We equip 145 kV substations and need an outdoor three-pole SF6 circuit breaker to switch feeders and clear their faults.
It will be built in our own high-voltage switchgear works, 300 a year.

1. Ratings: 145 kV, 50 Hz, 3150 A, 40 kA breaking. Withstand 275 kV AC and 650 kV impulse.
2. Air clearance at least 1300 mm to earth and between phases. Creepage at least 3625 mm over each insulator.
3. A fault is cleared within 60 ms of the trip command. The three poles part within 3.3 ms of each other.
4. With the recharging supply lost, it must still open, close and open again. With supply, it is ready to close again within 20 s.
5. Life: 10,000 operations, outdoors, -30 to +40 °C.
6. Without its supports, at most 5100 mm long, 5600 mm high, 1400 mm deep and 2300 kg.
7. It stands on two steel supports, 2530 mm between centres, each with four M24 bolts at 220 mm (along the row of poles) by 160 mm.
8. Line connections: NEMA four-hole pads, 14.3 mm holes at 44.45 mm. Each pole's upper connection is pulled with 1250 N, square to the row of poles. Earth connections: NEMA two-hole.
9. Station supplies: two separate 220 V DC batteries, either of which must be able to trip it, and 220 V AC for heating. They arrive from below in three 14 mm cables.
10. With the door shut, the operator can read gas pressure and see open or closed. He can trip and close by hand at the breaker.
11. If a pole over-pressures, it vents away from the operator. The gas gauge comes off for testing without loss of gas.
12. Our works: gas-filled assemblies are built in a clean room, the rest on the open floor. Our punch press forms sheet at most 10 mm high.

**Design reasoning**

**What sets the height and the pitch**

I start with air and creepage, because they fix the outline. The first choice is where the interrupter sits. In an earthed tank it needs two full-length bushings a pole, and the tank comes on top. A bare steel tank of 600 mm diameter, 1500 mm long with a 6 mm wall, weighs about 130 kg even without its ends. Three would add 400 kg to a breaker that I already expect near 2000 kg, and break the 2300 kg limit. So the interrupter goes at line voltage inside one porcelain, on top of a second porcelain that insulates it from earth.

On the support column, creepage decides. Its 28 sheds of 300 mm each add about 91 mm to the path. A column with only 1300 mm between flanges would hold 22 of them and give 1300 + 22 x 91 = 3300 mm, which is too little. I make the porcelain 1855 mm long, with 1665 mm between flanges and about 4200 mm of creepage. The interrupter housing is 2000 mm long, with 1750 mm between flanges and 25 sheds of 510 mm. Its flanges are 580 mm across, so the poles must stand at least 1880 mm apart. I take 2000 mm.

The line pull bends the column at its foot: 1250 N x 3785 mm = 4.7 kN m. On a 200/155 mm section that is 9.4 MPa, before wind and gas pressure.

**Blowing out 40 kA without a huge drive**

A plain puffer makes all its blast with the piston. Its area here, a 140 mm bore round a 40 mm tube, is 14,100 mm². A rise of 6 bar would cost 8.5 kN a pole. Instead I let the arc heat gas in a closed chamber behind the nozzle. The piston serves the small currents, and a relief valve opens at 1.1 bar.

The stroke is 150 mm. The main contacts part after 16 mm and the arcing contacts after 32 mm, so the silvered faces never carry the arc. The pin leaves the nozzle's throat after 78 mm. Fingers and tulip are copper-chromium-zirconium, turned and slit. The arc burns on tungsten-copper tips, electron-beam welded so that the aged copper stays hard. The nozzles are turned PTFE.

I fill to 0.5 MPa gauge. More would help the arc, but SF6 at this density already begins to condense a little below -30 °C.

**Getting motion into the gas**

A glass-epoxy rod, 42 mm across, moves the contact from below. A sliding seal at its foot would rub over 150 mm each stroke and draw in dirt. A 40 mm shaft turning 60° rubs over only 21 mm, so each pole gets a cast crank housing with a rotary shaft and two lip seals. That also makes each pole a closed unit, which suits the clean room.

**One drive, two springs**

Three separate drives would need three latches to let go within 3.3 ms. I use one drive and join the poles with rods and levers. Half a turn of a rod's fork shifts its length by 0.75 mm, which sets the poles equal.

A hydraulic store could hold the open-close-open sequence, but its seals must keep oil under pressure for months, also at -30 °C. Two coil springs hold it without that. The opening spring works from 19.4 down to 5.8 kN over 109 mm, which is 1.38 kJ. The closing spring works from 19.9 to 8.7 kN over 200 mm, which is 2.86 kJ. It moves the poles and reloads the opening spring in the same stroke. A cam does this, then leaves the roller's way back free, so the breaker can trip while the motor recharges.

The motor gives 80 N m at 53 rpm. Through 80:18 and 100:18 at 90% that is 1780 N m at the crank. The spring asks about 1500 N m, and I allow 1700 with friction. Charging turns the crank 187° at 12.9°/s, in 14.5 s. A gap in the wheel's teeth then lets the motor coast.

The drive's plates are milled from 25.4 mm aluminium. Cam, latches and rollers are case-hardened 16MnCr5, since they meet in line contact.

**Beam, cabinet and the operator's side**

The beam is two folded halves of 3.04 mm steel, 330 x 670 mm, laser-cut and welded with nine bulkheads. Pulling on all three poles lifts the support bolts with 3 x 1250 N x 4.6 m / (4 x 0.16 m) = 27 kN each. Ribs on both seats lead that into the walls.

The cabinet is 1.52 mm sheet, with louvres kept to the press's 10 mm. Behind the door's window stand the gas monitor and a red plate, which a green shutter covers when the breaker is open. Both handles are on the fascia inside. A screwed guard stands before wheel and crank, and a cover shuts off the drive's front, because the breaker must trip and recharge with the door open. An interlock bar blocks the closing latch unless the breaker is open.

The porcelains' flanges and the contacts' supports are cast in A356 and machined. At 300 breakers a year each size of flange repeats 1800 times, which justifies patterns but not much more. I buy motor, solenoids, freewheel, backstop, bearings, seals, damper, bursting discs, gas valves and monitor.

**Order of assembly**

Flanges are cemented to the porcelains in a jig. In the clean room the pole grows upward: crank housing, rod, column, moving contact, upper porcelain, fixed contact, drying agent, cap. On the floor the poles go on the welded beam, then the opening spring and its damper, the cabinet and the bench-built drive. Rods and pipes follow, then wiring, closing spring and covers. Last come evacuation, filling and timing. Two M24 eyes lift the beam. With the poles on, the centre of mass lies above them, so the pole heads must be steadied. Before any complete breaker is lifted or released, a bar clamped across the three upper flanges must hold both slings there, above the centre of mass; its section, its clamps and its side load on the porcelains have to be worked out. The model doesn't have this bar, so safe lifting of the complete breaker is missed.

**Check against the brief**

- Ratings and withstand: to be tested. Among the aluminium parts, the current is densest in the skirt of the moving cylinder: 3150 A on 2280 mm², or 1.38 A/mm².
- Air: met, 1665 mm to earth and 1420 mm between phases. Creepage: met, about 4200 and 5700 mm.
- 60 ms and 3.3 ms: to be tested.
- Open-close-open on stored energy: reloading the opening spring leaves 1.48 kJ of the closing spring's 2.86 kJ to move the poles; to be tested. Ready again: 14.5 s at the motor's rated speed, to be tested in the cold.
- 10,000 operations and -30 °C: to be tested. +40 °C: a temperature-rise test at 3150 A must show it. There is no reserve for a colder site.
- Size: met, 4580 mm long over the flanges, 5065 mm high, 1230 mm deep. Mass: about 2000 kg estimated, to be weighed.
- Supports: met, two seats 2530 mm between centres, each with four M24 holes at 220 x 160 mm. Line pads and earth pads: met, four and two 14.3 mm holes at 44.45 mm. Line pull: 9.4 MPa, to be proved by a bending test with wind.
- Supplies: met. Each battery has its own trip coil and gas lock-out, and three glands take the cables.
- Reading through the door, and hand operation: met.
- Venting: met, through ducts out of the beam's back. Gauge removal: met, by a self-closing valve.
- Works: met. Poles close in the clean room, and louvres are 10 mm high.

Still open: the motor has only about 5% in hand over my friction estimate. The charging torque must be measured, and the motor given a slower gear ratio if that margin goes; 14.5 s against 20 s leaves room for it. The freewheel is too small. It sees 1700 / 5.56 = 306 N m before the wheel's tooth losses, but the motor's rated torque can put up to 80 x 80 / 18 = 356 N m on it, against its 325. A larger one, sized for the final gear ratio, must go in before release. The trip roller presses the latch's 6 mm nose with about 2600 MPa as it leaves, so nose wear needs the endurance test; if it wears, the nose must get a larger radius. The live parts are unguarded, and the supports must put them out of reach. The columns' earthed foot flanges end 790 mm above the supports and, by IEC 61936-1, must end 2250 mm above the ground, so no breaker may go live on supports lower than 2250 - 790 = 1460 mm. The brief leaves their height open, so I write this least height on the installation drawing, beside the supports' bolt pattern, and have it measured on site before the lines are connected.

design.py (build123d, millimetres) builds the pieces and their assembly, and ends with product, the parts list, where each made piece names the folder of its shop programs. Its other words: bodies: what moves as one, the first standing still; joins: how the copies of a body hold; joints: a tree, each at 0 in the pose drawn; stops: copies that meet at the end of a range; loops: pins that close a linkage; couples: gears, screws, belts and cables; followers: pushed along until they touch; springs: their two ends; order: each copy with the way it comes from, and how far; show: about six seconds of the product at work; stands: false if it is held, hung or bolted down; mounted: what a wall, door or bench holds; carries: the load of its use; yearly: how many are made in a year; spec: the ratings, loads, sizes and flows of such a product; drives: what moves each axis; unit: two parts of one bought reducer or screw; harnesses: wires and cables with their ends, holds and runs, cut to length; fills: oil, gas, sand, potting or vacuum in a vessel, not drawn; tolerances: datums, sizes and fits that matter, by piece. Part 1 of 9:

FILE: design.py
"""Outdoor three-pole live-tank SF6 circuit breaker, 145 kV, 3150 A, 40 kA, with one spring drive.

 Angles in the drive count anticlockwise from +x, seen from the front."""
from math import acos, atan2, cos, degrees, dist, pi, radians, sin, sqrt, tan

from build123d import *


# ---- Main sizes
POLE_PITCH = 2000
POLE_X = (-POLE_PITCH, 0, POLE_PITCH)
STROKE = 150
TIGHT, RUNNING = 0.04, 0.02  # interference of pressed bearings and pins; play of ground journals
BEAM_L, BEAM_W, BEAM_BOTTOM, BEAM_TOP = 4480, 330, 325, 995
CLEAR = {4: 4.5, 5: 5.5, 6: 6.6, 8: 9, 10: 11, 12: 13.5, 16: 17.5, 20: 22, 24: 26}  # clearance holes
PITCH = {4: 0.7, 5: 0.8, 6: 1, 8: 1.25, 10: 1.5, 12: 1.75, 16: 2, 24: 3}  # ISO 261 coarse threads
FINE, RELIEF_W, RELIEF_DEEP = 1.5, 4, 1.15  # pitch of the fine threads and their DIN 76 relief
UNDERCUT_W, UNDERCUT_DEEP = 1.3, 0.3  # run-out for the grinding wheel at a shoulder
PILOT, PILOT_PLAY, SILVERED_PLAY, FOOT_PLAY = 3, 0.06, 0.14, 0.25  # spigots that centre one piece on the next
EDGE_BREAK, RIM_BREAK = 0.3, 0.5  # on cut edges that a hand meets: sheet and plate, and the faced rims of the large castings
DRAFT, SPOT_FACE, CAST_FILLET = 2, 1.5, 3  # on castings: degrees, the depth of the seats under screws, inside radius
WASHER = {6: (6.4, 12, 1.6), 8: (8.4, 16, 1.6), 16: (17, 30, 3), 20: (21, 37, 3)}
CONICAL = {6: (6.4, 14, 1.5), 8: (8.4, 18, 2), 10: (10.5, 23, 2.5), 12: (13, 29, 3), 16: (17, 39, 4)}  # DIN 6796 washers, pressed flat
WAVE_WASHER, CLINCH_HOLE = (13, 24, 0.5), 8.7  # DIN 137 M12, 2.5 high when free; hole for self-clinching M6 nuts
HEXAGON = {4: (7, 2.8, 3.2), 5: (8, 3.5, 4.7), 6: (10, 4, 5.2), 8: (13, 5.3, 6.8), 10: (16, 6.4, 8.4), 12: (18, 7.5, 10.8), 16: (24, 10, 14.8),
           20: (30, 12.5, 18), 30: (46, 18.7, 15)}  # across flats, head, nut

# ---- Pole, outside
BASE_L, BASE_W, BASE_T, BASE_HOLE = 460, 410, 25, 78
BASE_BOLTS = [(x, y) for x in (-205, 205) for y in (-130, 130)]
BASE_SEAL = (444, 298, 20)  # way of the weather seal: length, width, corner radius
BASE_SLOT = 114  # the hole is drawn out, so that the gas has the bursting disc's section past the rod
COLUMN_L, COLUMN_CORE, COLUMN_HEAD = 1855, 200, 226
COLUMN_BORE = 155
COLUMN_SHEDS = dict(count=28, d=300, first=136, pitch=58.5, droop=12)
HOUSING_L, HOUSING_CORE, HOUSING_HEAD = 2000, 350, 364
HOUSING_BORE = 310
HOUSING_SHEDS = dict(count=25, d=510, first=165, pitch=67.5, droop=26)
SHED_ROOT, SHED_TIP, SHED_BLEND = 13, 9, 4
CEMENT, KEY_W, KEY_DEEP = 10, 10, 3  # two grooves in each flange key the cement
COLUMN_FLANGE_D, COLUMN_FLANGE_T, COLUMN_FLANGE_H, COLUMN_SOCKET, COLUMN_PCD = 400, 28, 95, 284, 345
FLANGE_D, FLANGE_RIM, FLANGE_SEAT, FLANGE_H, FLANGE_SOCKET, FLANGE_PCD = 580, 18, 30, 125, 406, 520
FLANGE_BOLTS, RIB_T, RIB_GAP, RIB_EDGE, COLUMN_STUD_L = 6, 16, 54, 5, 85
SEAT_D = {8: 18, 16: 33, 20: 42}  # spot faces
TERMINAL_T, TERMINAL_HUB, TERMINAL_EDGE = 20, 20, 3
COLUMN_THREAD_L, SUPPORT_THREAD_L, SMALL_THREAD_L = 22, 20, 17  # depths of the blind M16, M10, and M8 or M6 threads
PAD_W, PAD_REACH, NEMA_PITCH, NEMA_HOLE = 150, 395, 44.45, 14.3  # NEMA four-hole pad at the back
PAD_Y = PAD_REACH - 45
DOWEL_D, DOWEL_L, DOWEL_HOLE = 10, 20, (10.1, 12)  # two centre each terminal plate; the cementing jig sets both flanges in line by their holes
CAP_RIM, CAP_H, DOME_D, DOME_WALL = 18, 130, 330, 8
COLUMN_RING, HOUSING_RING, GLAND_RING = (182, 5.7), (325, 5.7), (59, 3)  # O-rings, bore and cord
COLUMN_Z = BEAM_TOP + BASE_T
COLUMN_TOP = COLUMN_Z + COLUMN_L
HOUSING_Z = COLUMN_TOP + TERMINAL_HUB + TERMINAL_T
HOUSING_TOP = HOUSING_Z + HOUSING_L
CAP_Z = HOUSING_TOP + TERMINAL_T

# ---- Crank housing and pull rod
LEVER_T, PIN_D, PIN_BUSH, BUSH_L = 19.05, 20, 23, 15
FORK_W, FORK_SLOT, FORK_THROAT, FORK_ROOT, FORK_BODY, FORK_SHANK, FORK_THREAD, FORK_BALL = 38.1, 20, 54, 8, 65, 70, 30, 50
EYE_D, EYE_NOSE, EYE_FLATS = 39.5, 22, 28  # eyes on the ends of rods
PIN_RIM, PIN_HEAD_H, PIN_PLAY, CORNER_RELIEF = 4, 3, 0.04, 3
HEX_PLAY, PINION_HEX_PLAY, FLAT_BAND = 0.06, 0.12, 0.025  # across the flats of the seats; the pinion is hardened after broaching; each flat of a shaft is held so close
CRANK_X, CRANK_Z, CRANK_ARM, CRANK_SWING = 140, 900, STROKE, 60
INNER_ANGLE, OUTER_ANGLE = 180 - CRANK_SWING / 2, 270 - CRANK_SWING / 2
CASE_MID, CASE_L, CASE_W, CASE_DEPTH, CASE_R = 67.5, 225, 70, 200, 20  # the room inside
CASE_WALL, CASE_FLOOR, CASE_RIM, CASE_RIM_T, CASE_SEAL, CASE_CORD, CASE_THREAD_L = 10, 14, 34, 17, 9, 4, 15
CASE_SCREWS = [(x, s * y) for x, y in ((-67, 28), (0, 58), (62, 58), (203, 24)) for s in (-1, 1)]
REAR_BOSS, REAR_BOSS_Y, THRUST_PAD, THRUST_Y, REAR_SEAT_L = 60, 66, 46, 32, 23
CASE_BOTTOM = BEAM_TOP - CASE_DEPTH - CASE_FLOOR
GAS_PORTS, GAS_THREAD = (0, 60, 120), 14
DISC_AT, DISC_BORE, DISC_D, DISC_T, DISC_PCD, DISC_RING = (38, -115), 80, 120, 10, 106, (86, 3)  # bursting disc in the back wall
DISC_Y, DISC_PAD_Y, SHORT_THREAD_L = 48, 28, 12
GLAND_Y, GLAND_D, GLAND_T, GLAND_SPIGOT, GLAND_NOSE, GLAND_IN, GLAND_OUT, GLAND_PCD, GLAND_RING_Z = 60, 102, 10, 64, 71, 24, 24, 86, -9
POLE_HEX, POLE_CORNERS, POLE_COLLAR, POLE_COLLAR_D, POLE_HUB, END_THREAD_L = 32, 36, 29.5, 56, 58, 20
FRONT_NEEDLES, REAR_NEEDLES, SMALL_NEEDLES = (40, 47, 20), (30, 37, 20), (25, 32, 20)  # bore, outside, width
LIP_SEAL, THRUST_WASHER = (40, 62, 7), (40.2, 62, 1.5)
SEAL_Z, SEAL_WASHER, BORE_CLIP = 4, (41, 61.7, 1.52), (65, 2, 2.15)  # DIN 472 for a bore of 62: groove, thickness, groove's width
SEAL_CLIP_Z = SEAL_Z + 2 * LIP_SEAL[2] + SEAL_WASHER[2]
LINK_Y = -95  # plane of the levers and rods in the beam
POLE_START, POLE_STEP, POLE_THRUST = -THRUST_Y - REAR_SEAT_L + 1, 1.5 - THRUST_Y, GLAND_Y - GLAND_IN - THRUST_WASHER[2] - 0.1  # along the pole shaft
POLE_SEAT, POLE_END = -LINK_Y - LEVER_T / 2, -LINK_Y + LEVER_T / 2 - 0.3
PULL_L, PULL_D, PULL_THREAD_L, PULL_PIN, PULL_PIN_AT, PULL_VENT, PULL_VENT_AT = 2405, 42, 74, 6, 45, 4, 90

# ---- Interrupter
EYE_OFF = CRANK_X + CRANK_ARM * cos(radians(INNER_ANGLE))
EYE_Z = CRANK_Z + STROKE / 2 + sqrt(PULL_L**2 - EYE_OFF**2)
SUPPORT_FOOT, SUPPORT_FOOT_T, SUPPORT_PCD, LOWER_SUPPORT_L = 260, 12, 220, 675
LOWER_D, LOWER_BORE, NECK_BORE, NECK_Z, UPPER_D, UPPER_BORE, UPPER_PILOT = 180, 164, 114, (330, 410), 140, 124, 130
LOWER_VENTS, UPPER_VENTS = (60, (140, 260)), (50, (420, 520, 620))  # exhaust windows: diameter and heights
PISTON_D, PISTON_T, PISTON_PCD, PISTON_HUB, PISTON_HUB_L, PISTON_PILOT, PISTON_BUSH_L = 138, 30, 124, 56, 50, 110, 20
PISTON_Z = HOUSING_Z + LOWER_SUPPORT_L
BAND_BORE, BAND_H, BAND_PLAY, CONTACT_W, CONTACT_RISE, CONTACT_T, CONTACT_DOWN = 135, 15, 0.1, 25, 2, 0.3, 35
VALVE_BORE, VALVE_D, VALVE_T, VALVE_PCD, VALVE_PORT, VALVE_SHOULDER, VALVE_THREAD_L = 74, 111, 3, 93, 13, 6, 10
VALVE_LIFT, RELIEF_LIFT = VALVE_SHOULDER - VALVE_T, 5
RELIEF_NUT_D, RELIEF_NUT_H, RELIEF_THREAD, RELIEF_PCD, RELIEF_PORT, SPANNER_HOLE = 74, 14, 52, 66, 7.5, (4, 6)
RELIEF_SPRING = dict(outer=66, wire=4, coils=3, free=60, fitted=PISTON_HUB_L - RELIEF_NUT_H - VALVE_T)  # it opens at 1.1 bar and keeps the puffer under 2
TUBE_D, TUBE_THREAD, TUBE_THREAD_L, TUBE_BORE, TUBE_FOOT, TUBE_SHOULDER, TUBE_L = 40, 36, 44, 25.4, 54, 415, 550
PLUG_L, PLUG_PIN_AT, VENT_Z, VENT_L, VENT_W = 28, 72, 122, 60, 14
PARTITION_T, PARTITION_D, PARTITION_PLAY = 15, 143.2, 0.02  # its rim lies on a step in the cylinder, which leaves it this play once the current joint is tight
CYLINDER_D, CYLINDER_BORE, CYLINDER_SKIRT, HEATING_D, HEATING_L, CYLINDER_HEAD, CYLINDER_PCD = 156, 140, 280, 130, 80, 20, 140
CYLINDER_L, CYLINDER_THREAD, CYLINDER_JOINT = CYLINDER_SKIRT + HEATING_L + CYLINDER_HEAD, 145, CYLINDER_SKIRT + 22
SKIRT_D, SKIRT_FLARE = 150, (245, 260)
HOOK_HOLE, HOOK_Z, LOCK_Z, LOCK_L, LOCK_DOG = (6, 4), (268, 340), 290, 8, (4, 3)  # holes for hook spanners; two dog-point screws lock the cylinder's thread
PARTITION_Z = EYE_Z + TUBE_SHOULDER
CYLINDER_Z = PARTITION_Z + PARTITION_T - CYLINDER_SKIRT
HEAD_Z = CYLINDER_Z + CYLINDER_L
MAIN_D, MAIN_L, MAIN_FLANGE_T, MAIN_HUB, MAIN_HUB_L = 116, 70, 12, 124, 29
NOZZLE_D, NOZZLE_FOOT, NOZZLE_FOOT_T, NOZZLE_BORE, THROAT_D, NOZZLE_L = 92, 106, 22, 64, 22, 200
THROAT_Z, CHANNEL_D, CHANNEL_PCD, CHANNELS = (109, 123), 10, 65, 8  # the pin leaves the throat after 78 of the stroke; the damper is struck after 85
AUX_D, AUX_BORE, AUX_ROOF, AUX_COLLAR, AUX_COLLAR_Z, AUX_PORTS = 54, 43, (93, 101), 80, (8, 16), 12  # the bore clears the garter spring by 2
ARC_D, ARC_PIN_L, ARC_TIP_L, ARC_SPIGOT, ARC_COLLAR, ARC_COLLAR_L, ARC_FLATS, ARC_THREAD = 20, 190, 55, (10, 10), 28, 17, 24, 16
TULIP_D, TULIP_L, TULIP_FOOT, TULIP_ROOT, TULIP_BORE, TULIP_HEAD, TULIP_FINGERS, TULIP_SLIT = 46, 78, 22, 30, 31, 38, 8, 0.6
TULIP_FLATS, TULIP_NUT_H, TULIP_NECK, TULIP_TIP_L, TULIP_SOCKET = 41, 28, 24, 12, (30, 4)
SAW_D, SAW_OFF = 50, 7  # the slits between fingers run out in the saw's arc
CROWN_L, CROWN_BORE, CROWN_D, CROWN_COLLAR, CROWN_COLLAR_T, CROWN_FINGERS, CROWN_SLIT, FINGER_L = 192, 122, 133, 150, 12, 24, 1.5, 110
CROWN_GARTER, CROWN_GARTER_Z = (129, 5, 0.8), (-184, -175)  # bore, coil and wire; the two give 30 N a finger, and draw it in by 0.35 when the contact has left
TULIP_GARTER, TULIP_GARTER_Z = (31, 4, 0.7), 70  # 35 N a finger, 0.2 of follow-up
SHIELD_D, SHIELD_BORE, SHIELD_L, SHIELD_WALL, SHIELD_RING, SHIELD_LIP = 194, 140, 200, 6, 30, 14
CROWN_PCD, BRIDGE_T, BRIDGE_VENT, BRIDGE_VENT_PCD, UPPER_FLANGE_T, UPPER_SUPPORT_L = 168, 15, 25, 86, 13, 755
BRIDGE_Z = HOUSING_TOP - UPPER_SUPPORT_L - BRIDGE_T  # the main contacts part after 16 of the stroke, the arcing contacts after 32
SUPPORT_SCREW, CROWN_SCREW, CONTACT_SCREW = (10, 35), (8, 45), (6, 30)  # in the joints that carry the current
SIEVE_H, SIEVE_T, SIEVE_POST, SIEVE_PORT, SIEVE_PORT_PCD = 50, 1.52, 12, 16, 285

# ---- Beam
BEAM_T, BEAM_BEND, BEAM_LIP, END_COVER_T, FLOOR_COVER_T = 3.04, 6, 45, 1.9, 1.21
BEAM_H, BEAM_END, BEAM_IN = BEAM_TOP - BEAM_BOTTOM, BEAM_L / 2 - END_COVER_T, BEAM_W / 2 - BEAM_T
EYE_X, EYE_BOSS_D, EYE_BOSS_UP = 1430, 57, 10
EYE_BOSS_BODY, EYE_BOSS_L = 88.9, 50
LEG_PITCH, LEG_SEAT_L, LEG_SEAT_T, LEG_HOLES = 2530, 320, 12.7, (220, 160)  # four M24 for each leg
LEG_IN, LEG_OUT = (LEG_PITCH - LEG_SEAT_L) / 2, (LEG_PITCH + LEG_SEAT_L) / 2
LEG_RIB_X, LEG_RIB_T, LEG_RIB_H = 70, 7.94, 100  # two ribs lead each seat's load into the beam's walls
POLE_SEAT_T, SPRING_WALL_T = 9.53, 12.7
END_SCREWS = [(y, z - BEAM_TOP) for y in (-147, 147) for z in (465, 900)]
TRAY_X, TRAY_L, TRAY_POST = 1555, 250, 45
COVER_SCREW_Y = BEAM_W / 2 - 25
FLOOR_COVERS = {"left": (-BEAM_END, -LEG_OUT - 5, 2), "middle": (5 - LEG_IN, LEG_IN - 5, 4), "right": (TRAY_X + TRAY_L / 2 + 2, BEAM_END, 2)}  # from, to, screws a side
MOUNT_X, MOUNT_Z, MOUNT_BAR = (-500, 330, 880), (400, 830), (38.1, 19.05)
BULKHEAD_X = (-BEAM_END, -LEG_OUT - BEAM_T, -LEG_IN, -260, LEG_IN - BEAM_T, BEAM_END - BEAM_T, *[x - MOUNT_BAR[0] / 2 - BEAM_T for x in MOUNT_X[1:]])
EARTH_Z, EARTH_LUG = 400, (115, 50.8, 9.53)
BLAST_D, BLAST_WALL, BLAST_Y, BLAST_L, BLAST_FLANGE, BLAST_PITCH, BLAST_CAP = 127, 2, DISC_Y + 2, 148, 160, 130, (1.5, 18)  # ducts from the bursting discs through the beam's back

# ---- Cabinet, door, spring cylinder
SHEET_T, SHEET_BEND = 1.52, 2
GASKET_T, GASKET_FREE, DOOR_GASKET_FREE = 2, 3, 8  # closed-cell foam, squeezed by about a third
TRAY_H = TRAY_POST + SHEET_T
CABINET_LEFT, CABINET_RIGHT, CABINET_FRONT, CABINET_H, FLOOR_Z = -560, 965, -750, 995, 40
CABINET_BACK = -BEAM_W / 2
CABINET_W, CABINET_X, CABINET_DEEP = CABINET_RIGHT - CABINET_LEFT, (CABINET_LEFT + CABINET_RIGHT) / 2, CABINET_BACK - CABINET_FRONT
CABINET_Y = (CABINET_BACK + CABINET_FRONT) / 2
PANEL_BOLTS = [(y, z) for y in (-200, -665) for z in (22, 935)]
PANEL_STUD, PANEL_SCREW = (-400, 540), (-545, 920)
STRAP_AT, STRAP_L, STRAP_T, STRAP_ANGLE = (-398, 922), 105, 7.94, 116
DOOR_X, DOOR_Z, DOOR_W, DOOR_H, DOOR_DEEP, DOOR_GAP = 225, 482.5, 1400, 955, 70, 5
DOOR_Y, DOOR_LEFT, DOOR_RIGHT = CABINET_FRONT - DOOR_GAP - DOOR_DEEP, DOOR_X - DOOR_W / 2, DOOR_X + DOOR_W / 2
WINDOW_AT, WINDOW_W, WINDOW_H, WINDOW_R, WINDOW_RIM, PANE_T = (182, 387), 728, 286, 90, 18, 4
WINDOW_STUDS = [(x, s * (WINDOW_H / 2 + 11)) for x in (-270, 0, 270) for s in (-1, 1)] + [(s * (WINDOW_W / 2 + 11), 0) for s in (-1, 1)]
LOUVRE_AT, LOUVRE_L, LOUVRE_W, LOUVRE_PITCH, LOUVRES = (656, 316), 178, 36, 51, 5
LOUVRE_H = 10  # the turret's highest form
SCREEN, SCREEN_OFF, SCREEN_SLOT, SCREEN_SLOTS = (200, 290, 0.61), 14, (78, 1.2), 8  # insect screen behind the louvres
DIAGRAM_AT, DIAGRAM_HOLES = (185, 754), (425, 240)
LUG_Z, LUG_H, LUG_T, LUG_FOOT, DOG_X, DOG_T, STAPLE_X = (125, 465, 805), 50, 3.04, 10, -535, 11.3, -501
DOG_LAND, DOG_RAMP = 6, 18  # the flat under a dog, and the angle of the ramps beside it
HINGE_Z, HINGE_OFF, DOOR_SWING = [DOOR_Z + k * 350 for k in (-1, 0, 1)], 10, 126.8
CAN_D, CAN_FLANGE_D, CAN_FLANGE_T, CAN_L, CAN_LID_T, CAN_PCD = 400, 460, 25.4, 790, 30, 434
CAN_T, CAN_RING, CAN_LID_WALL, CAN_LEAD_IN = 5, (405, 4), 6, 1.5  # the wall is bored after welding
CAN_BOSSES, CAN_BOSS_D, CAN_BOSS_H = ((570, 90), (650, 232)), 31.75, 22  # plug and breather: along and round the cylinder
FLAG_AT, FLAG_DROP, FLAG_W, FLAG_H, FLAG_TAIL = (20, 700), 286, 178, 142, (12, 40)
DIAL_AT, DIAL_Y, DIAL_D, DIAL_STEM, POINTER_ANGLE = (212, 415), -790, 160, 88, 213

# ---- Spring drive. Depths count forward from the rear plate's inner face.
CAM_AT, MAIN_AT = (560, 625), (560, 430)
PLATE_T, PLATE_GAP, PLATE_LEFT, PLATE_FOOT, PLATE_TOP = 25.4, 110, 275, 145, 870
REAR_Y, FACE = CABINET_BACK - SHEET_T - PLATE_T, PLATE_GAP + PLATE_T
ABUTMENT_X, ABUTMENT_SCREWS, ABUTMENT_THREAD_L, ABUTMENT_SINK, ABUTMENT_HOLE = CABINET_RIGHT - SHEET_T - PLATE_T, (-145, -85, 85, 145), 26, (20, 13), 170
PILLARS = ((690, 215), (780, 840), (310, 520))
BIG_BEARING, PINION_BEARING, FREEWHEEL = (60, 110, 22), (40, 80, 18), (40, 80, 22)
BACKSTOP_D, BACKSTOP_W, BACKSTOP_PCD, KEY, KEY_SEAT = 125, 50, 108, (12, 8, 45), 15  # DIN 6885 key, and its floor from the axis
END_PLAY, CAM_T = 0.6, 18.5  # of the two large shafts between their bearings' ribs; cam and cheeks are ground to thickness
SHAFT_BODY = (END_PLAY / 2, PLATE_GAP - END_PLAY / 2)
SHAFT_HOLE, SHAFT_HEX, END_HEX, END_WASHER_T, SPACER_TUBE = 70, 60.325, 50, 4.76, (69.85, 76.2)
JOURNAL, PINION_JOURNAL, FREEWHEEL_SEAT, PINION_BODY = BIG_BEARING[0] + 0.01, PINION_BEARING[0] + 0.01, FREEWHEEL[0] + 0.02, 47.625  # k5, and n6 under the freewheel, which drives by its fit
BEARING_PLAY, BEARING_LEAD_IN, PINION_FLOAT = 0.02, 1.5, 0.4  # the outer rings slide in H7 seats; the front one of the pinion shaft floats
FREEWHEEL_END = 107  # depth of the run-out between the freewheel's seat and the bearing's
PILLAR_HEX, PILLAR_STUD, PILLAR_THREAD_L, POST_D, POST_SEAT = 31.75, 24, 30, 47.625, 40
ROLLER_D, ROLLER_W, ROLLER_ARM, ROLLER_ANGLE, MAIN_SWING, ROLLER_PIN, STUD_SEAT = 50, 22, 160, 150, 40, SMALL_NEEDLES[0], 30
OVERTRAVEL, CAM_CLEAR = 0.7, 0.3  # degrees that the cam lifts the main shaft past its latch, and stands off it when open
CHEEK_GAP = ROLLER_W + 0.5
HORSESHOE_D, HORSESHOE_MOUTH, HORSESHOE_TOP, HORSESHOE_PLAY, HORSESHOE_WAY = 88, 44, 26, 0.5, -60  # the spacer between the cheeks; the cam clears the bare shaft by 3.3
CHEEK_DEPTH, CAM_DEPTH = (PLATE_GAP - CHEEK_GAP) / 2 - CAM_T, (PLATE_GAP - CAM_T) / 2
CHARGED, RISE_FROM, RISE_TO, DWELL_TO = 187, 197, 327, 333  # turn of the cam shaft from run down
CAM_ROOT, CAM_TIP, TOOLING_HOLE, TOOLING_HOLES = 12, 2, 5.5, ((-55, 40), (-115, 10))
ARM_DEPTH, ARM_T, ARM_HEX, ARM_PIN, STUD_COLLAR = 137.5, 31.75, END_HEX - HEX_PLAY - TIGHT, (8, 90), 9
STUD_WASHER, STUD_SINK, STUD_THREAD_L = (CLEAR[10], 40, ARM_T - PLATE_T), 22.4, 21  # an ISO 10642 M10 draws each stud onto its collar
LATCH_DEPTH = ARM_DEPTH + ARM_T + STUD_COLLAR
WHEEL_DEPTH = LATCH_DEPTH + ROLLER_W + STUD_COLLAR
WHEEL_SEAT, ARM_SEAT = (WHEEL_DEPTH, WHEEL_DEPTH + PLATE_T - 0.3), (ARM_DEPTH, ARM_DEPTH + ARM_T - 0.3)  # hexagons on the shafts' ends
LEVER_SEAT = (REAR_Y - LINK_Y + LEVER_T / 2, REAR_Y - LINK_Y - LEVER_T / 2 + 0.3)
LATCH_L, LATCH_TAIL, LATCH_HALF, LATCH_BITE, LATCH_NOSE, LATCH_SWING = 130, 75, 9, 10.5, 6, 16
LATCH_REACH, LATCH_HUB, LATCH_BLEND = LATCH_L + ROLLER_D / 2, 52, 6
TRIP_AT, CLOSE_AT = (MAIN_AT[0] - LATCH_REACH, MAIN_AT[1] - ROLLER_ARM), (CAM_AT[0] - ROLLER_ARM, CAM_AT[1] + LATCH_REACH)
STOP_PIN_D, LATCH_SPRING_X, BLOCK_W, BLOCK_T, BLOCK_H, BLOCK_POCKET, LATCH_POCKET = 10, -55, 31.75, 28.575, 66, 14, 2
STOP_PIN = (-36, -LATCH_HALF - STOP_PIN_D / 2)
BLOCK_Y = LATCH_HALF / cos(radians(LATCH_SWING)) + (BLOCK_W / 2 - LATCH_SPRING_X) * tan(radians(LATCH_SWING))
BLOCK_SCREWS = ((-8, 20), (8, 20))
LATCH_SPRING = dict(outer=18, wire=2, coils=7, free=45, fitted=BLOCK_Y - LATCH_HALF + BLOCK_POCKET + LATCH_POCKET)  # 47 to 127 N, shot-peened
COIL_STROKE, COIL_W, COIL_L, COIL_H, COIL_NOSE, ARMATURE_D = 7, 50, 80, 78, 6, 28  # most of the stroke takes a latch past its bite; the roller then throws it aside
COIL_KNOB = COIL_NOSE + COIL_L + COIL_STROKE + 6  # from the plunger's tip to its back
COIL_AXIS, COIL_SCREWS = LATCH_DEPTH + ROLLER_W / 2 - FACE, ((-18, -18), (18, -74))
WHEEL_MODULE, WHEEL_TEETH, PINION_TEETH, GEAR_MODULE, GEAR_TEETH, GEAR_DEPTH = 4, 100, 18, 2.5, 80, 83
BACKLASH, ROOT_FILLET = 0.04, 0.45  # in modules
GAP_TEETH, POINT_ANGLE, POINT_OFF = range(38, 42), 30, 1.4  # teeth that the wheel lacks; slope of the pinion's tips, which starts so far ahead of their middle that no land is left
PINION_WAY, MOTOR_WAY, MOTOR_PILOT, MOTOR_PCD, MOTOR_SHAFT, MOTOR_FLANGE_T = -45, -60, 60, 104, 18, 12
THROW, CRANK_PIN, CONROD_L, CONROD_DEPTH, BIG_END, SMALL_END = 100, 30, 840, 252, 60, 50
CRANK_STUD = (CRANK_PIN, PLATE_T - 0.3, CONROD_DEPTH - WHEEL_DEPTH - PLATE_T - 0.2, LEVER_T + 0.4)  # diameter, and lengths of seat, collar and journal
ROLLER_STUD = (ROLLER_PIN, PLATE_T - 0.3, STUD_COLLAR - 0.2, ROLLER_W + 0.4)
STUD_END, CHARGE_FLAG_D = 5, 64
CRANK_END = sum(CRANK_STUD[2:]) + STUD_END
CAN_Y = REAR_Y - CONROD_DEPTH - LEVER_T / 2
SPRING_RECESS, SPRING_SPIGOT, SPRING_PLATE_T, SPRING_PLATE_D, SPRING_VENT, SPRING_VENT_PCD = 5, 12, 25, 385, 46, 290
SLIDER_BORE, SLIDER_T, SLIDER_W, SLIDER_PLAY, SLIDER_GAP = 381.2, 4, 15, 0.3, 3  # the two-piece ring that guides the spring plate; its gaps, in degrees, let it grow with heat
PEG_D, PEG_L, PEG_HOLE_L, PEG_TOP = 6, 12, 14, SLIDER_BORE / 2 + SLIDER_T - 1.5
CLOSING_SEAT, CLOSING_END = ABUTMENT_X + PLATE_T - SPRING_RECESS, CAM_AT[0] + THROW + CONROD_L + FORK_BODY + SPRING_SPIGOT
CLOSING_SPRING = dict(outer=240, wire=26, coils=8.5, free=775, fitted=CLOSING_END - CLOSING_SEAT)  # 8.7 to 19.9 kN, 2860 J
SPRING_PLAY = 3  # a side, in the abutment's recess and on the plate's spigot
SPRING_SHANK = 208  # the fork's thread stands 14 out of the plate on the free spring, so that its nut loads the spring and lets it down
SWITCH_PRESS, SWITCH_FREE, SWITCH_TRAVEL, SWITCH_H, SWITCH_SCREWS, SWITCH_TIE = 3.5, 31, 6, 16, ((-10, 0), (10, 0)), (0, -135)
SWITCH_BASE, SWITCH_LOBE, SWITCH_RAMP = 50, 56, 12  # the switch cam's radii, and the degrees that each ramp takes
SWITCH_BORE, SWITCH_CAM_T = BIG_BEARING[0] + 0.1, 15.88
SWITCH_AT = (CAM_AT[0] - SWITCH_LOBE + SWITCH_PRESS - SWITCH_FREE, CAM_AT[1])
CIRCLIP = {20: (19, 1.2, 4), 25: (23.9, 1.2, 4.4), 30: (28.6, 1.5, 5)}  # DIN 471: groove, thickness, lug

# ---- Linkage and opening spring
LEVER_HOLES, OUTPUT_ARM = (110, 160, 210), 307
OUTPUT_ANGLE = 90 + MAIN_SWING / 2
LINK_D, LINK_WALL, LINK_THREAD_L, LINK_END = 38.1, 4.8, 55, 92  # the last: from a fork's pin to the tube
OPENING_Z, OPENING_EYE, OPENING_ROD, ROD_NECK, ROD_THREAD, ROD_THREAD_L = 585, 1270, 30, 42, 24, 54  # with the breaker open, the nut starts on the free spring
GUIDE_D, GUIDE_BORE, GUIDE_SPIGOT, GUIDE_PCD, SEAT_RING_T = 76.2, 31.75, 44, 60, 9.53
GUIDE_STEM, GUIDE_FOOT_L = 72, 32  # the spring's end coils have 1.9 a side, its working coils 4, and 6 to the beam's wall
SEAT_T, SEAT_LIP, STRIKER_D, STRIKER_L, STRIKER_FLATS, STRIKER_THREAD_L = 20, 10, 75, 56, (60, 30), 36
OPENING_SPRING = dict(outer=122, wire=21, coils=15.5, free=592, fitted=436)  # 19.4 to 5.8 kN, 1370 J; both large springs are hot-coiled, ground, peened and preset
OPENING_SEAT = LEG_OUT + SPRING_WALL_T + SEAT_RING_T
OPENING_END = OPENING_SEAT + OPENING_SPRING["fitted"]
OPENING_STROKE, OPENING_SPARE = 2 * ROLLER_ARM * sin(radians(MAIN_SWING / 2)), 3.5
GUIDE_END = OPENING_END - SEAT_LIP - OPENING_SPARE
DAMPER_D, DAMPER_PITCH, DAMPER_L, DAMPER_THREAD, DAMPER_WALL_T = 64, 2, 140, (-3, -114.4), 25.4
DAMPER_ROD, DAMPER_BUTTON, DAMPER_OUT, DAMPER_STROKE, DAMPER_BORE_L, DAMPER_NUT = 19, (48, 22), 75, 49, 90, (80, 10)  # the stop collar spares it the last 1 of its stroke
COLLAR_D, COLLAR_L, COLLAR_HOLE_AT = 80, 40, 12
STOP_X = OPENING_END + SEAT_T + STRIKER_L + OPENING_STROKE
BRACKET_X = STOP_X + 85  # free spring, seat and nut go in ahead of the damper's bracket

# ---- Gas pipes and controls
PIPE_D, PIPE_WALL, PIPE_BEND, PIPE_Z, UNION_L, UNION_DEPTH = 9.525, 1, 25, 690, 26, 12
GAS_VALVE_L, STEM_L, GAUGE_WASHER = 30, 18, (6.2, 17.5, 2)  # self-closing valves on the poles and under the monitor; EN 837-1 sealing washer
SWIVEL_THREAD, SWIVEL_L, SWIVEL_LIP, TAIL_SPIGOT, TAIL_COLLAR, TAIL_SHANK = 22, 12, 4, 12, (19, 4), 14  # couplings with a swivel nut, on the pipes' ends at the poles
PIPE_TOP = CASE_BOTTOM - GAS_VALVE_L - UNION_L + UNION_DEPTH
STAY_X, STAY_W, STAY_T, CLIP_Y, CLIP_T = (750, 1350), 30, 6.35, 16, 1.5  # two clips hold each long pipe
PIPE_HOLE, PIPE_HOLE_D, COUPLING_Y = (GAS_PORTS[1], 400), 42, -205
FASCIA_Y, FASCIA_SPAN, FASCIA_TOP, FASCIA_FEET, FASCIA_POSTS = -725, (-100, 850), 930, (-75, 380, 760), ((290, 845), (290, 335))
FASCIA_DEPTH, FASCIA_EDGE, FASCIA_SILL, FASCIA_EAR, FASCIA_FOLD = REAR_Y - FASCIA_Y, 302, 200, (395, 790), (25, 110)  # the opening before the drive; depth and foot of the left edge's fold
COVER_T, COVER_SEAM, COVER_RIGHT, COVER_POSTS = 3.04, 1, 900, ((390, 345), (610, 230))
CRANK_PLATE_T, CRANK_CORNER, CRANK_POSTS = 4.76, (684, 440), ((700, 330), (860, 300))
SHUTTER_ARM, SHUTTER_KNOB, SHUTTER_BLADE, SHUTTER_HUB, SHUTTER_LOBE, SHUTTER_RAMP, SHUTTER_SWING, SHUTTER_PLAY = 50, 78, 22, 20, 24, (174, 156), 45, 0.3  # behind the crank's hole
PLANETARY_RATIO, PLANETARY_L = 25, 110  # the hand crank turns the armature: 320 turns, 3.4 N m at most
SIGHT, SIGHT_RIM, CRANK_HOLE = (320, 110), 15, 30  # the window before the charge flag; the way in for the hand crank
GUARD_SPAN, GUARD_DEPTH, GUARD_RIM, GUARD_NOTCH, GUARD_POSTS = ((330, 410), (903, 866)), 300, 75, (180, 54), ((352, 560), (500, 848), (886, 770), (886, 470))
STANDOFF_HEX, STANDOFF_STUD, STANDOFF_THREAD_L = 15.875, 16, 18
VALVE_BLOCK, VALVE_BLOCK_SCREWS, STEM_Y, STEM_THREAD, FILL_PORT = (70, 44.45, 60), ((-26, 0), (26, 0)), DIAL_Y + 28, (20.955, 1.814), 6  # ISO 228 G1/2 for the monitor
VALVE_AT = (DIAL_AT[0], DIAL_AT[1] - DIAL_STEM - GAS_VALVE_L - VALVE_BLOCK[1] / 2)
FLAG_ARM, FLAG_CRANK, FLAG_LINK_T, FLAG_PIN_AT, FLAG_Y, FLAG_SHAFT, FLAG_SOCKET = 90, 75, 9.53, 17, FASCIA_Y + 10, 19.05, (10, 26)
FLAG_T, FLAG_HUB, FLAG_HUB_T, FLAG_PCD, FLAG_LAP = 1.21, 60, 7.94, 44, 8
RED_FOOT, RED_OFF, RED_SCREWS = (215, 260), 18, ((-70, 232), (70, 232))
FLAG_SWING, SOCKET_OFF, SOCKET_GRIP, SPINDLE_BOSS = 48, 3, 24.5, (31.75, 20)  # the flag's shaft and the crank's spindle are pinned on the two ends of the auxiliary switch's shaft
INTERLOCK_T, INTERLOCK_W, INTERLOCK_PIN, INTERLOCK_AT, INTERLOCK_GAP = 6.35, 24, (6, 40), (115, -3.5), 2.2
INTERLOCK_GUIDE, INTERLOCK_SLOT = 288, (-3, 62)  # along the bar: the pin on which it slides, and the travel that its slot allows
FLAG_DEPTH = ARM_DEPTH + ARM_T
FLAG_FOOT = FLAG_DEPTH - INTERLOCK_T - FLAG_LINK_T
FLAG_JOURNAL, FLAG_BUSH, FLAG_BUSH_L = 12, 14, 8
BOARD_Y, BOARD_T, AUXILIARY_L = -500, 4.76, 162
FLAG_START, SPINDLE_START, SPINDLE_SEAT = BOARD_Y - AUXILIARY_L - SOCKET_OFF, BOARD_Y + BOARD_T + SOCKET_OFF, CABINET_BACK - SHEET_T - SPINDLE_BOSS[1]
FLAG_NECK, SPINDLE_NECK, FLAG_JOURNAL_L = FLAG_START - FASCIA_Y - FLAG_BUSH_L - 0.5, SPINDLE_SEAT - SPINDLE_START - 1.5, 11.5  # along the two shafts
HAND_SHAFT, HAND_FINGER, HAND_TIP, HAND_STOP, HAND_SWING, HANDLE_L, HANDLE_T, HANDLE_PIN = 15.875, 30, 8, 38, 13, 90, 18, (4, 24)  # trip by hand
HAND_AT = (TRIP_AT[0] + LATCH_HALF + COIL_KNOB + HAND_TIP, TRIP_AT[1] - LATCH_TAIL - HAND_FINGER)
HAND_CLOSE_AT, CLOSE_NOSE, CLOSE_STOP = (364, 822), (6, 33), (35, 103)  # close by hand: radius and height of the finger's nose, radius and angle of its stop pin
HAND_NECK, HAND_END = FASCIA_DEPTH - FACE - FLAG_BUSH_L - 0.5, FASCIA_DEPTH - FACE + 1.5 + HANDLE_T  # along its shaft
BUTTONS, BUTTON_TRAVEL = ((-50, 160), (30, 160), (110, 160)), 3
BOARD_AT, BOARD_W, BOARD_H = (-175, 495), 550, 750
UPRIGHT_W, UPRIGHT_LEG, UPRIGHT_T, UPRIGHT_X, BOARD_FIXING_Z = 40, 20, 1.9, (-435, -25), (185, 805)  # two channels from floor to roof carry the control plate
RAIL_X, RAIL_Z, RAIL_L, RAIL_SCREWS, RAIL_LIFT, STOP_W = -260, (750, 570, 400), 320, ((-130, 0), (130, 0)), 2, 8
DUCT_Z, DUCT_W, DUCT_H, DUCT_WALL, DUCT_SLOT, DUCT_PITCH, DUCT_BARB = (840, 660, 480), 40, 60, 1.5, 10, 25, 0.6
RISER_AT, RISER_L = (RAIL_X + (RAIL_L + DUCT_W) / 2 + 2, DUCT_Z[1]), DUCT_Z[0] - DUCT_Z[2] + DUCT_W
HEATER_AT, HEATER_W, HEATER_H, HEATER_DEEP, HEATER_SCREWS = (-10, 340), 70, 140, 50, ((-44, -20), (44, -20))
DECK_W, DECK_FIRST, DECK_PITCH, DECK_TERMINALS, DECKS, AUXILIARY_SCREWS = 72, 20, 19, 12, 8, (96, 50)
CONTACT_BLOCK, MONITOR_DEEP, MONITOR_OUTLET, MOTOR_OUTLET, SWITCH_OUTLET, COIL_OUTLET = (30, 40, 50), 55, (50, -80), (-58, 170), 52, (-46, 15)
STRIPS, STRIP_WAYS, TERMINAL_W, MOUTH_D, MOUTH_L = 6, 10, 5, 4, 8
# Rail devices; top and bottom name their terminals from the left, the front tier first
BREAKER = dict(width=35.6, height=85, deep=73.5, nose=45, shoulder=49.5, top=["1 3"], bottom=["2 4"])
COUNTER = dict(BREAKER, top=[], bottom=["1 2"])
CONTACTOR = dict(width=45, height=58, deep=78.5, nose=34.8, shoulder=56.5, top=["A1 1 3 5 13"], bottom=["A2 2 4 6 14"])
RELAY = dict(width=27, height=78, deep=75.5, nose=36, shoulder=48.5, top=["12 22 32 42", "14 24 34 44"], bottom=["11 21 31 41", "A1 A2"])
THERMOSTAT = dict(width=35, height=60, deep=48.5, nose=36, shoulder=40.5, top=[], bottom=["1 2"])
STRIP = dict(width=STRIP_WAYS * TERMINAL_W, height=47.7, deep=47.5, nose=24, shoulder=40.5, top=["1 2 3 4 5 6 7 8 9 10"], bottom=["1b 2b 3b 4b 5b 6b 7b 8b 9b 10b"])
END_STOP = dict(width=STOP_W, height=45, deep=35.5, nose=30, shoulder=25.5, top=[], bottom=[])
MOUNT_H, MOUNT_FLOOR, STRIP_TIE_Z = 9, 2, 275  # saddles for cable ties
EDGE_TIE_X, EDGE_TIE_Z, FASCIA_TIES, LEAD_HOLE, LEAD_HOLE_D = (340, 450, 560, 670), (300, 425, 550, 675), ((262, 170), (640, 170)), (262, 298), 16
FLOOR_TIES = ((-140, -430, 180), (0, -330, 90), (130, -330, 90), *[(x, -590, 90) for x in (-160, -90, -10, 70, 300, 530)])  # place and turn; three to the drive, the rest along the fascia
EARTH_BAR_AT, EARTH_BAR, EARTH_BOLTS, EARTH_SCREWS = (-490, 200), (31.75, 180, 9.53), ((0, -70), (0, 70)), ((0, -20), (0, 20))
DOOR_STUD, WALL_STUD, EARTH_TIE = (DOOR_Y + 35, 300), (-690, 200), (-470, -470)
CABLE_GLANDS, STATION_CABLE = [(x, BOARD_Y - 30) for x in (-394, -334, -274)], 14
CABLE_BAR_AT, CABLE_BAR, CABLE_BAR_FOOT, CABLE_BAR_SCREWS = (CABLE_GLANDS[1][0], 145), (156, 20), 26, ((-94, 0), (94, 0))
CABLE_BAR_T, TIE_SLOT, TIE_SLOT_PITCH = 1.9, (3, 9), 9


# ---- Sketches and patterns that the pieces share
UP, DOWN = (Align.CENTER, Align.CENTER, Align.MIN), (Align.CENTER, Align.CENTER, Align.MAX)
CUT = Mode.SUBTRACT


def polar(radius, angle, centre=(0, 0)):
    return centre[0] + radius * cos(radians(angle)), centre[1] + radius * sin(radians(angle))


def heading(a, b):
    return degrees(atan2(b[1] - a[1], b[0] - a[0]))


def bolt_circle(pcd, count=FLANGE_BOLTS, start=0, centre=(0, 0)):
    return [polar(pcd / 2, start + k * 360 / count, centre) for k in range(count)]


def grid(across, along, centre=(0, 0)):
    return [(centre[0] + i * across / 2, centre[1] + j * along / 2) for i in (-1, 1) for j in (-1, 1)]


def toward(a, b, length):
    return polar(length, heading(a, b), a)


def drafted(height):
    return height * tan(radians(DRAFT))


def outline(*corners, on=Plane.XY):
    """A polygon; a third number rounds that corner, or chamfers it if negative."""
    points = []
    for k, c in enumerate(corners):
        cut = len(c) > 2 and c[2] < 0
        points += [toward(c, corners[n % len(corners)], -c[2]) for n in (k - 1, k + 1)] if cut else [c[:2]]
    if sum(a[0] * b[1] - b[0] * a[1] for a, b in zip(points, points[1:] + points[:1])) < 0:
        points.reverse()
    with BuildSketch() as sketch:
        Polygon(*points, align=None)
        for radius in sorted({c[2] for c in corners if len(c) > 2 and c[2] > 0}):
            spots = [c[:2] for c in corners if c[2:] == (radius,)]
            fillet([v for v in sketch.vertices() if any(dist((v.X, v.Y), s) < 1e-4 for s in spots)], radius)
    return on * sketch.sketch


def section(*corners):
    """Half of a round piece, as radius and height."""
    return outline(*corners, on=Plane.XZ)


def rounded(length, width, radius, centre=(0, 0), z=0, rim=0):
    """A rectangle with round corners; with rim, a frame of that width."""
    with BuildSketch(Plane.XY.offset(z)) as sketch:
        with Locations(centre):
            RectangleRounded(length, width, radius)
            if rim:
                RectangleRounded(length - 2 * rim, width - 2 * rim, max(radius - rim, 0.5), mode=CUT)
    return sketch.sketch


def arm(hub, tip, length, z=0):
    """A lever along x: two circles of these radii and their tangents."""
    lean = degrees(acos((hub - tip) / length))
    with BuildSketch(Plane.XY.offset(z)) as sketch:
        with BuildLine():
            ThreePointArc(polar(hub, lean), (-hub, 0), polar(hub, -lean))
            Line(polar(hub, -lean), polar(tip, -lean, (length, 0)))
            ThreePointArc(polar(tip, -lean, (length, 0)), (length + tip, 0), polar(tip, lean, (length, 0)))
            Line(polar(tip, lean, (length, 0)), polar(hub, lean))
        make_face()
    return sketch.sketch


def hexagon(across, z=0, turn=0):
    with BuildSketch(Plane.XY.offset(z)) as sketch:
        RegularPolygon(across / 2, 6, major_radius=False, rotation=turn)
    return sketch.sketch


def hexagon_corners(across, turn=0):
    return bolt_circle(across / cos(pi / 6), 6, turn)


def folded(path, t, radius, on=Plane.XY):
    """The section of a sheet with square bends; the metal lies left of the path."""
    ways = [((b[0] - a[0]) / dist(a, b), (b[1] - a[1]) / dist(a, b)) for a, b in zip(path, path[1:])]
    near, far = [], []
    for k, (x, y) in enumerate(path):
        legs = ways[max(k - 1, 0):k + 1]
        inner = (x - t * sum(w[1] for w in legs), y + t * sum(w[0] for w in legs))
        left = legs[0][0] * legs[-1][1] - legs[0][1] * legs[-1][0]
        near.append((x, y, radius + t * (left > 0)) if left else (x, y))
        far.append((*inner, radius + t * (left < 0)) if left else inner)
    return outline(*near, *far[::-1], on=on)


def gear(module, teeth):
    """Involute teeth of 20 degrees with backlash; tooth 0 lies on +x."""
    pitch = module * teeth / 2
    base, root, tip = pitch * cos(radians(20)), pitch - 1.25 * module, pitch + module
    involute = lambda r: degrees(tan(acos(base / r)) - acos(base / r))
    flank = lambda r, side: polar(r, side * (90 / teeth + degrees(BACKLASH * module / 2 / pitch) - involute(pitch) + involute(max(r, base))))
    foot, mouth = max(base, root), tip + module / 4
    with BuildSketch(mode=Mode.PRIVATE) as gap:
        with BuildLine():
            for side in (-1, 1):
                ThreePointArc(*[flank(r, side) for r in (foot, pitch, mouth)])
                if foot > root:
                    Line(flank(root, side), flank(foot, side))
            ThreePointArc(flank(root, -1), (root, 0), flank(root, 1))
            Line(flank(mouth, -1), flank(mouth, 1))
        make_face()
        fillet(gap.vertices().group_by(Axis.X)[0], ROOT_FILLET * module)
    with BuildSketch() as sketch:
        Circle(tip)
        with PolarLocations(0, teeth, 180 / teeth):
            add(gap.sketch, mode=CUT)
    return sketch.sketch


def relieved_seat(across, height):
    """A hexagon through a hardened hub; small radii relieve its corners."""
    extrude(hexagon(across), height, mode=CUT)
    holes(CORNER_RELIEF, 0, height, hexagon_corners(across))


def rounds(d, z0, z1, places=((0, 0),), on=Plane.XY, mode=Mode.ADD):
    """Round bosses between two heights over a plane."""
    with Locations(*[on.location * Pos(x, y, min(z0, z1)) for x, y in places]):
        Cylinder(d / 2, abs(z1 - z0), align=UP, mode=mode)


def holes(d, z0, z1, places=((0, 0),), on=Plane.XY):
    rounds(d, z0, z1, places, on, CUT)

def core_hole(d, depth, pitch=None):
    """Diameter and depth of the drill before a tap."""
    pitch = pitch or PITCH[d]
    return round(d - pitch, 1) if d < 15 else round(2 * (d - pitch)) / 2, depth + 2.5 * pitch


def tapped(d, z0, z1, places=((0, 0),), on=Plane.XY, pitch=None):
    """Blind threads from z0 to z1."""
    core, depth = core_hole(d, abs(z1 - z0), pitch)
    holes(core, z0, z0 + depth if z1 > z0 else z0 - depth, places, on)
    holes(d, z0, z1, places, on)


def neck(d, z0, z1, deep=RELIEF_DEEP):
    """The corners of a relief groove in a section; z1 is at the shoulder."""
    return [(d / 2, z0), (d / 2 - deep, z0), (d / 2 - deep, z1)]


def undercut(d, shoulder, way):
    """The corners of a grinding relief, from below upward; the ground seat lies above (1) or below (-1) the shoulder."""
    return neck(d, shoulder + way * UNDERCUT_W, shoulder, UNDERCUT_DEEP)[::-way]


def waist(floor, z, width):
    """The section of a square groove round the outside; floor is its diameter."""
    return section((floor / 2, z - width / 2), (floor, z - width / 2), (floor, z + width / 2), (floor / 2, z + width / 2))


def flats(across, z0, z1, count=2, turn=90):
    """Milled flats round the z axis."""
    with Locations((0, 0, min(z0, z1))):
        with PolarLocations(across / 2, count, turn):
            Box(across, 3 * across, abs(z1 - z0), align=(Align.MIN, Align.CENTER, Align.MIN), mode=CUT)


def side_holes(d, depth, radius, z):
    """Two opposite holes in a round wall."""
    for way in (-1, 1):
        holes(d, way * radius, way * (radius - depth), [(0, z)], Plane.XZ)


def slits(width, count, root, tip, radius):
    """Cuts of a slitting saw that runs along outside this radius."""
    end = tip + SAW_D if tip > root else tip - SAW_D
    with BuildSketch(Plane.XZ, mode=Mode.PRIVATE) as sweep_of_saw:
        with Locations((radius + SAW_OFF, (root + end) / 2)):
            SlotOverall(abs(end - root), SAW_D, rotation=90)
    kerf = extrude(sweep_of_saw.sketch, width / 2, both=True, mode=Mode.PRIVATE)
    with PolarLocations(0, count):
        add(kerf, mode=CUT)


def groove_size(cord):
    """Width and depth of an O-ring's groove, for a squeeze of a quarter."""
    return round(1.36 * cord, 1), 0.75 * cord


def seal_groove(ring, z, into):
    """The groove of an O-ring in a face; the ring lies against its outer wall."""
    bore, cord = ring
    width, depth = groove_size(cord)
    outer, floor = bore / 2 + cord, z + into * depth
    return section((outer - width, z), (outer, z), (outer, floor), (outer - width, floor))


def cord_groove(length, width, radius, centre=(0, 0)):
    """The plan of the groove for an O-ring that lies along a rounded rectangle."""
    return rounded(length + CASE_CORD, width + CASE_CORD, radius + CASE_CORD / 2, centre, rim=groove_size(CASE_CORD)[0])


def sleeve(bore, d, length):
    with BuildPart() as part:
        rounds(d, 0, length)
        holes(bore, 0, length)
    return part.part


def coil_spring(spring):
    return sleeve(spring["outer"] - 2 * spring["wire"], spring["outer"], spring["fitted"])


# ---- Points of the mechanism, seen from the front
PINION_AT = polar(WHEEL_MODULE * (WHEEL_TEETH + PINION_TEETH) / 2, PINION_WAY, CAM_AT)
MOTOR_AT = polar(GEAR_MODULE * (GEAR_TEETH + PINION_TEETH) / 2, MOTOR_WAY, PINION_AT)
CRANKS = [(x + CRANK_X, CRANK_Z) for x in POLE_X]
LINKS = {  # the two pins of each rod
    "left rod": (polar(LEVER_HOLES[1], OUTER_ANGLE, CRANKS[1]), polar(LEVER_HOLES[1], OUTER_ANGLE, CRANKS[0])),
    "right rod": (polar(LEVER_HOLES[0], OUTER_ANGLE, CRANKS[1]), polar(LEVER_HOLES[0], OUTER_ANGLE, CRANKS[2])),
    "output rod": (polar(OUTPUT_ARM, OUTPUT_ANGLE, MAIN_AT), polar(LEVER_HOLES[2], OUTER_ANGLE, CRANKS[1])),
    "spring link": (polar(ROLLER_ARM, OUTPUT_ANGLE, MAIN_AT), (OPENING_EYE, OPENING_Z)),
}
THROW_AT, WRIST_AT, WHEEL_STUD = polar(THROW, 0, CAM_AT), polar(THROW + CONROD_L, 0, CAM_AT), polar(ROLLER_ARM, CHARGED + 180)
FLAG_PINS = polar(FLAG_ARM, 270, MAIN_AT), polar(FLAG_CRANK, 270, FLAG_AT)
RELEASES = [Pos(*TRIP_AT), Pos(*CLOSE_AT) * Rot(0, 0, -90)]
TAILS = [Pos(-LATCH_TAIL, -LATCH_HALF), Pos(LATCH_HALF, -LATCH_TAIL) * Rot(0, 0, 90)]
COILS = [RELEASES[0] * TAILS[0], RELEASES[0] * TAILS[1], RELEASES[1] * TAILS[1]]
BLOCKS = [release * Pos(LATCH_SPRING_X, BLOCK_Y) for release in RELEASES]
SWITCH = Pos(*SWITCH_AT) * Rot(0, 0, -90)
GUARD_AT = tuple(sum(pair) / 2 for pair in zip(*GUARD_SPAN))
POSTS, STAY_POSTS, SHUTTER_AT = FASCIA_POSTS + COVER_POSTS + CRANK_POSTS, GUARD_POSTS[1:], polar(SHUTTER_ARM, 90, MOTOR_AT)
CUT_OUT = Pos(*polar(SHUTTER_HUB + SHUTTER_PLAY + SWITCH_FREE, 180, SHUTTER_AT)) * Rot(0, 0, -90)
COLUMN_BOLTS, HOUSING_BOLTS = bolt_circle(COLUMN_PCD, start=30), bolt_circle(FLANGE_PCD)
SUPPORT_SCREWS, SIEVE_SCREWS, SIEVE_PORTS = bolt_circle(SUPPORT_PCD), bolt_circle(SUPPORT_PCD, 3, 30), bolt_circle(SIEVE_PORT_PCD, start=30)
VALVE_PORTS = [port for start in (30, 60, 90) for port in bolt_circle(VALVE_PCD, 3, start)]
VALVE_SCREWS, RELIEF_PORTS = bolt_circle(VALVE_PCD, 3), bolt_circle(RELIEF_PCD, 20)
GLAND_SCREWS, GUIDE_SCREWS, SPANNER_HOLES = bolt_circle(GLAND_PCD, 4, 45), bolt_circle(GUIDE_PCD, 3), bolt_circle(RELIEF_THREAD + 11, 2)
PAD_HOLES, BRIDGE_VENTS = grid(NEMA_PITCH, NEMA_PITCH, (0, PAD_Y)), bolt_circle(BRIDGE_VENT_PCD, 8)
CASE_RING = (CASE_L + 2 * CASE_SEAL, CASE_W + 2 * CASE_SEAL, CASE_R + CASE_SEAL, (CASE_MID, 0))
CASE_SHAFT, DISC_SCREWS, DOWELS = (CRANK_X, CRANK_Z - BEAM_TOP), bolt_circle(DISC_PCD), bolt_circle(FLANGE_PCD, 2, 90)
BACKSTOP_SCREWS, FLAG_SCREWS = bolt_circle(BACKSTOP_PCD), bolt_circle(FLAG_PCD, 4, 45)
BLAST_AT, BLAST_SCREWS = [(x + DISC_AT[0], DISC_AT[1]) for x in POLE_X], grid(BLAST_PITCH, BLAST_PITCH)
MOUNTS = [(x, z) for x in MOUNT_X for z in MOUNT_Z]
MOTOR_SCREWS, CAN_BOLTS = bolt_circle(MOTOR_PCD, 4, 45), bolt_circle(CAN_PCD, start=30)
GEAR_HOLE, GEAR_HOLES = 25, bolt_circle(140, 8)
ABUTMENT_HOLES = [(REAR_Y - depth - CAN_Y, z) for depth in (-PLATE_T / 2, PLATE_GAP + PLATE_T / 2) for z in ABUTMENT_SCREWS]
BOARD_SCREWS, BLOCK_MOUTHS = [(x, z) for x in UPRIGHT_X for z in BOARD_FIXING_Z], {"12": (-7, 0), "11": (0, 0), "14": (7, 0)}


def spots(places, points):
    """Where points of a unit lie on the plate that carries it."""
    return [tuple((place * Pos(*p)).position)[:2] for place in places for p in points]


def about(origin, points):
    return [(x - origin[0], y - origin[1], *rest) for x, y, *rest in points]


def cover_screws(start, end, count):
    return [(start + 40 + k * (end - start - 80) / (count - 1), s * COVER_SCREW_Y) for k in range(count) for s in (-1, 1)]


COVER_SCREWS = [p for cover in FLOOR_COVERS.values() for p in cover_screws(*cover)]
TRAY_SCREWS = grid(TRAY_L - 80, 2 * COVER_SCREW_Y, (TRAY_X, 0))
LIP_NUTS = COVER_SCREWS + TRAY_SCREWS  # in the front and the rear lip by turns
GUIDE_AT = (LINK_Y, OPENING_Z - BEAM_TOP)
GUIDE_HOLES = spots([Pos(*GUIDE_AT)], GUIDE_SCREWS)
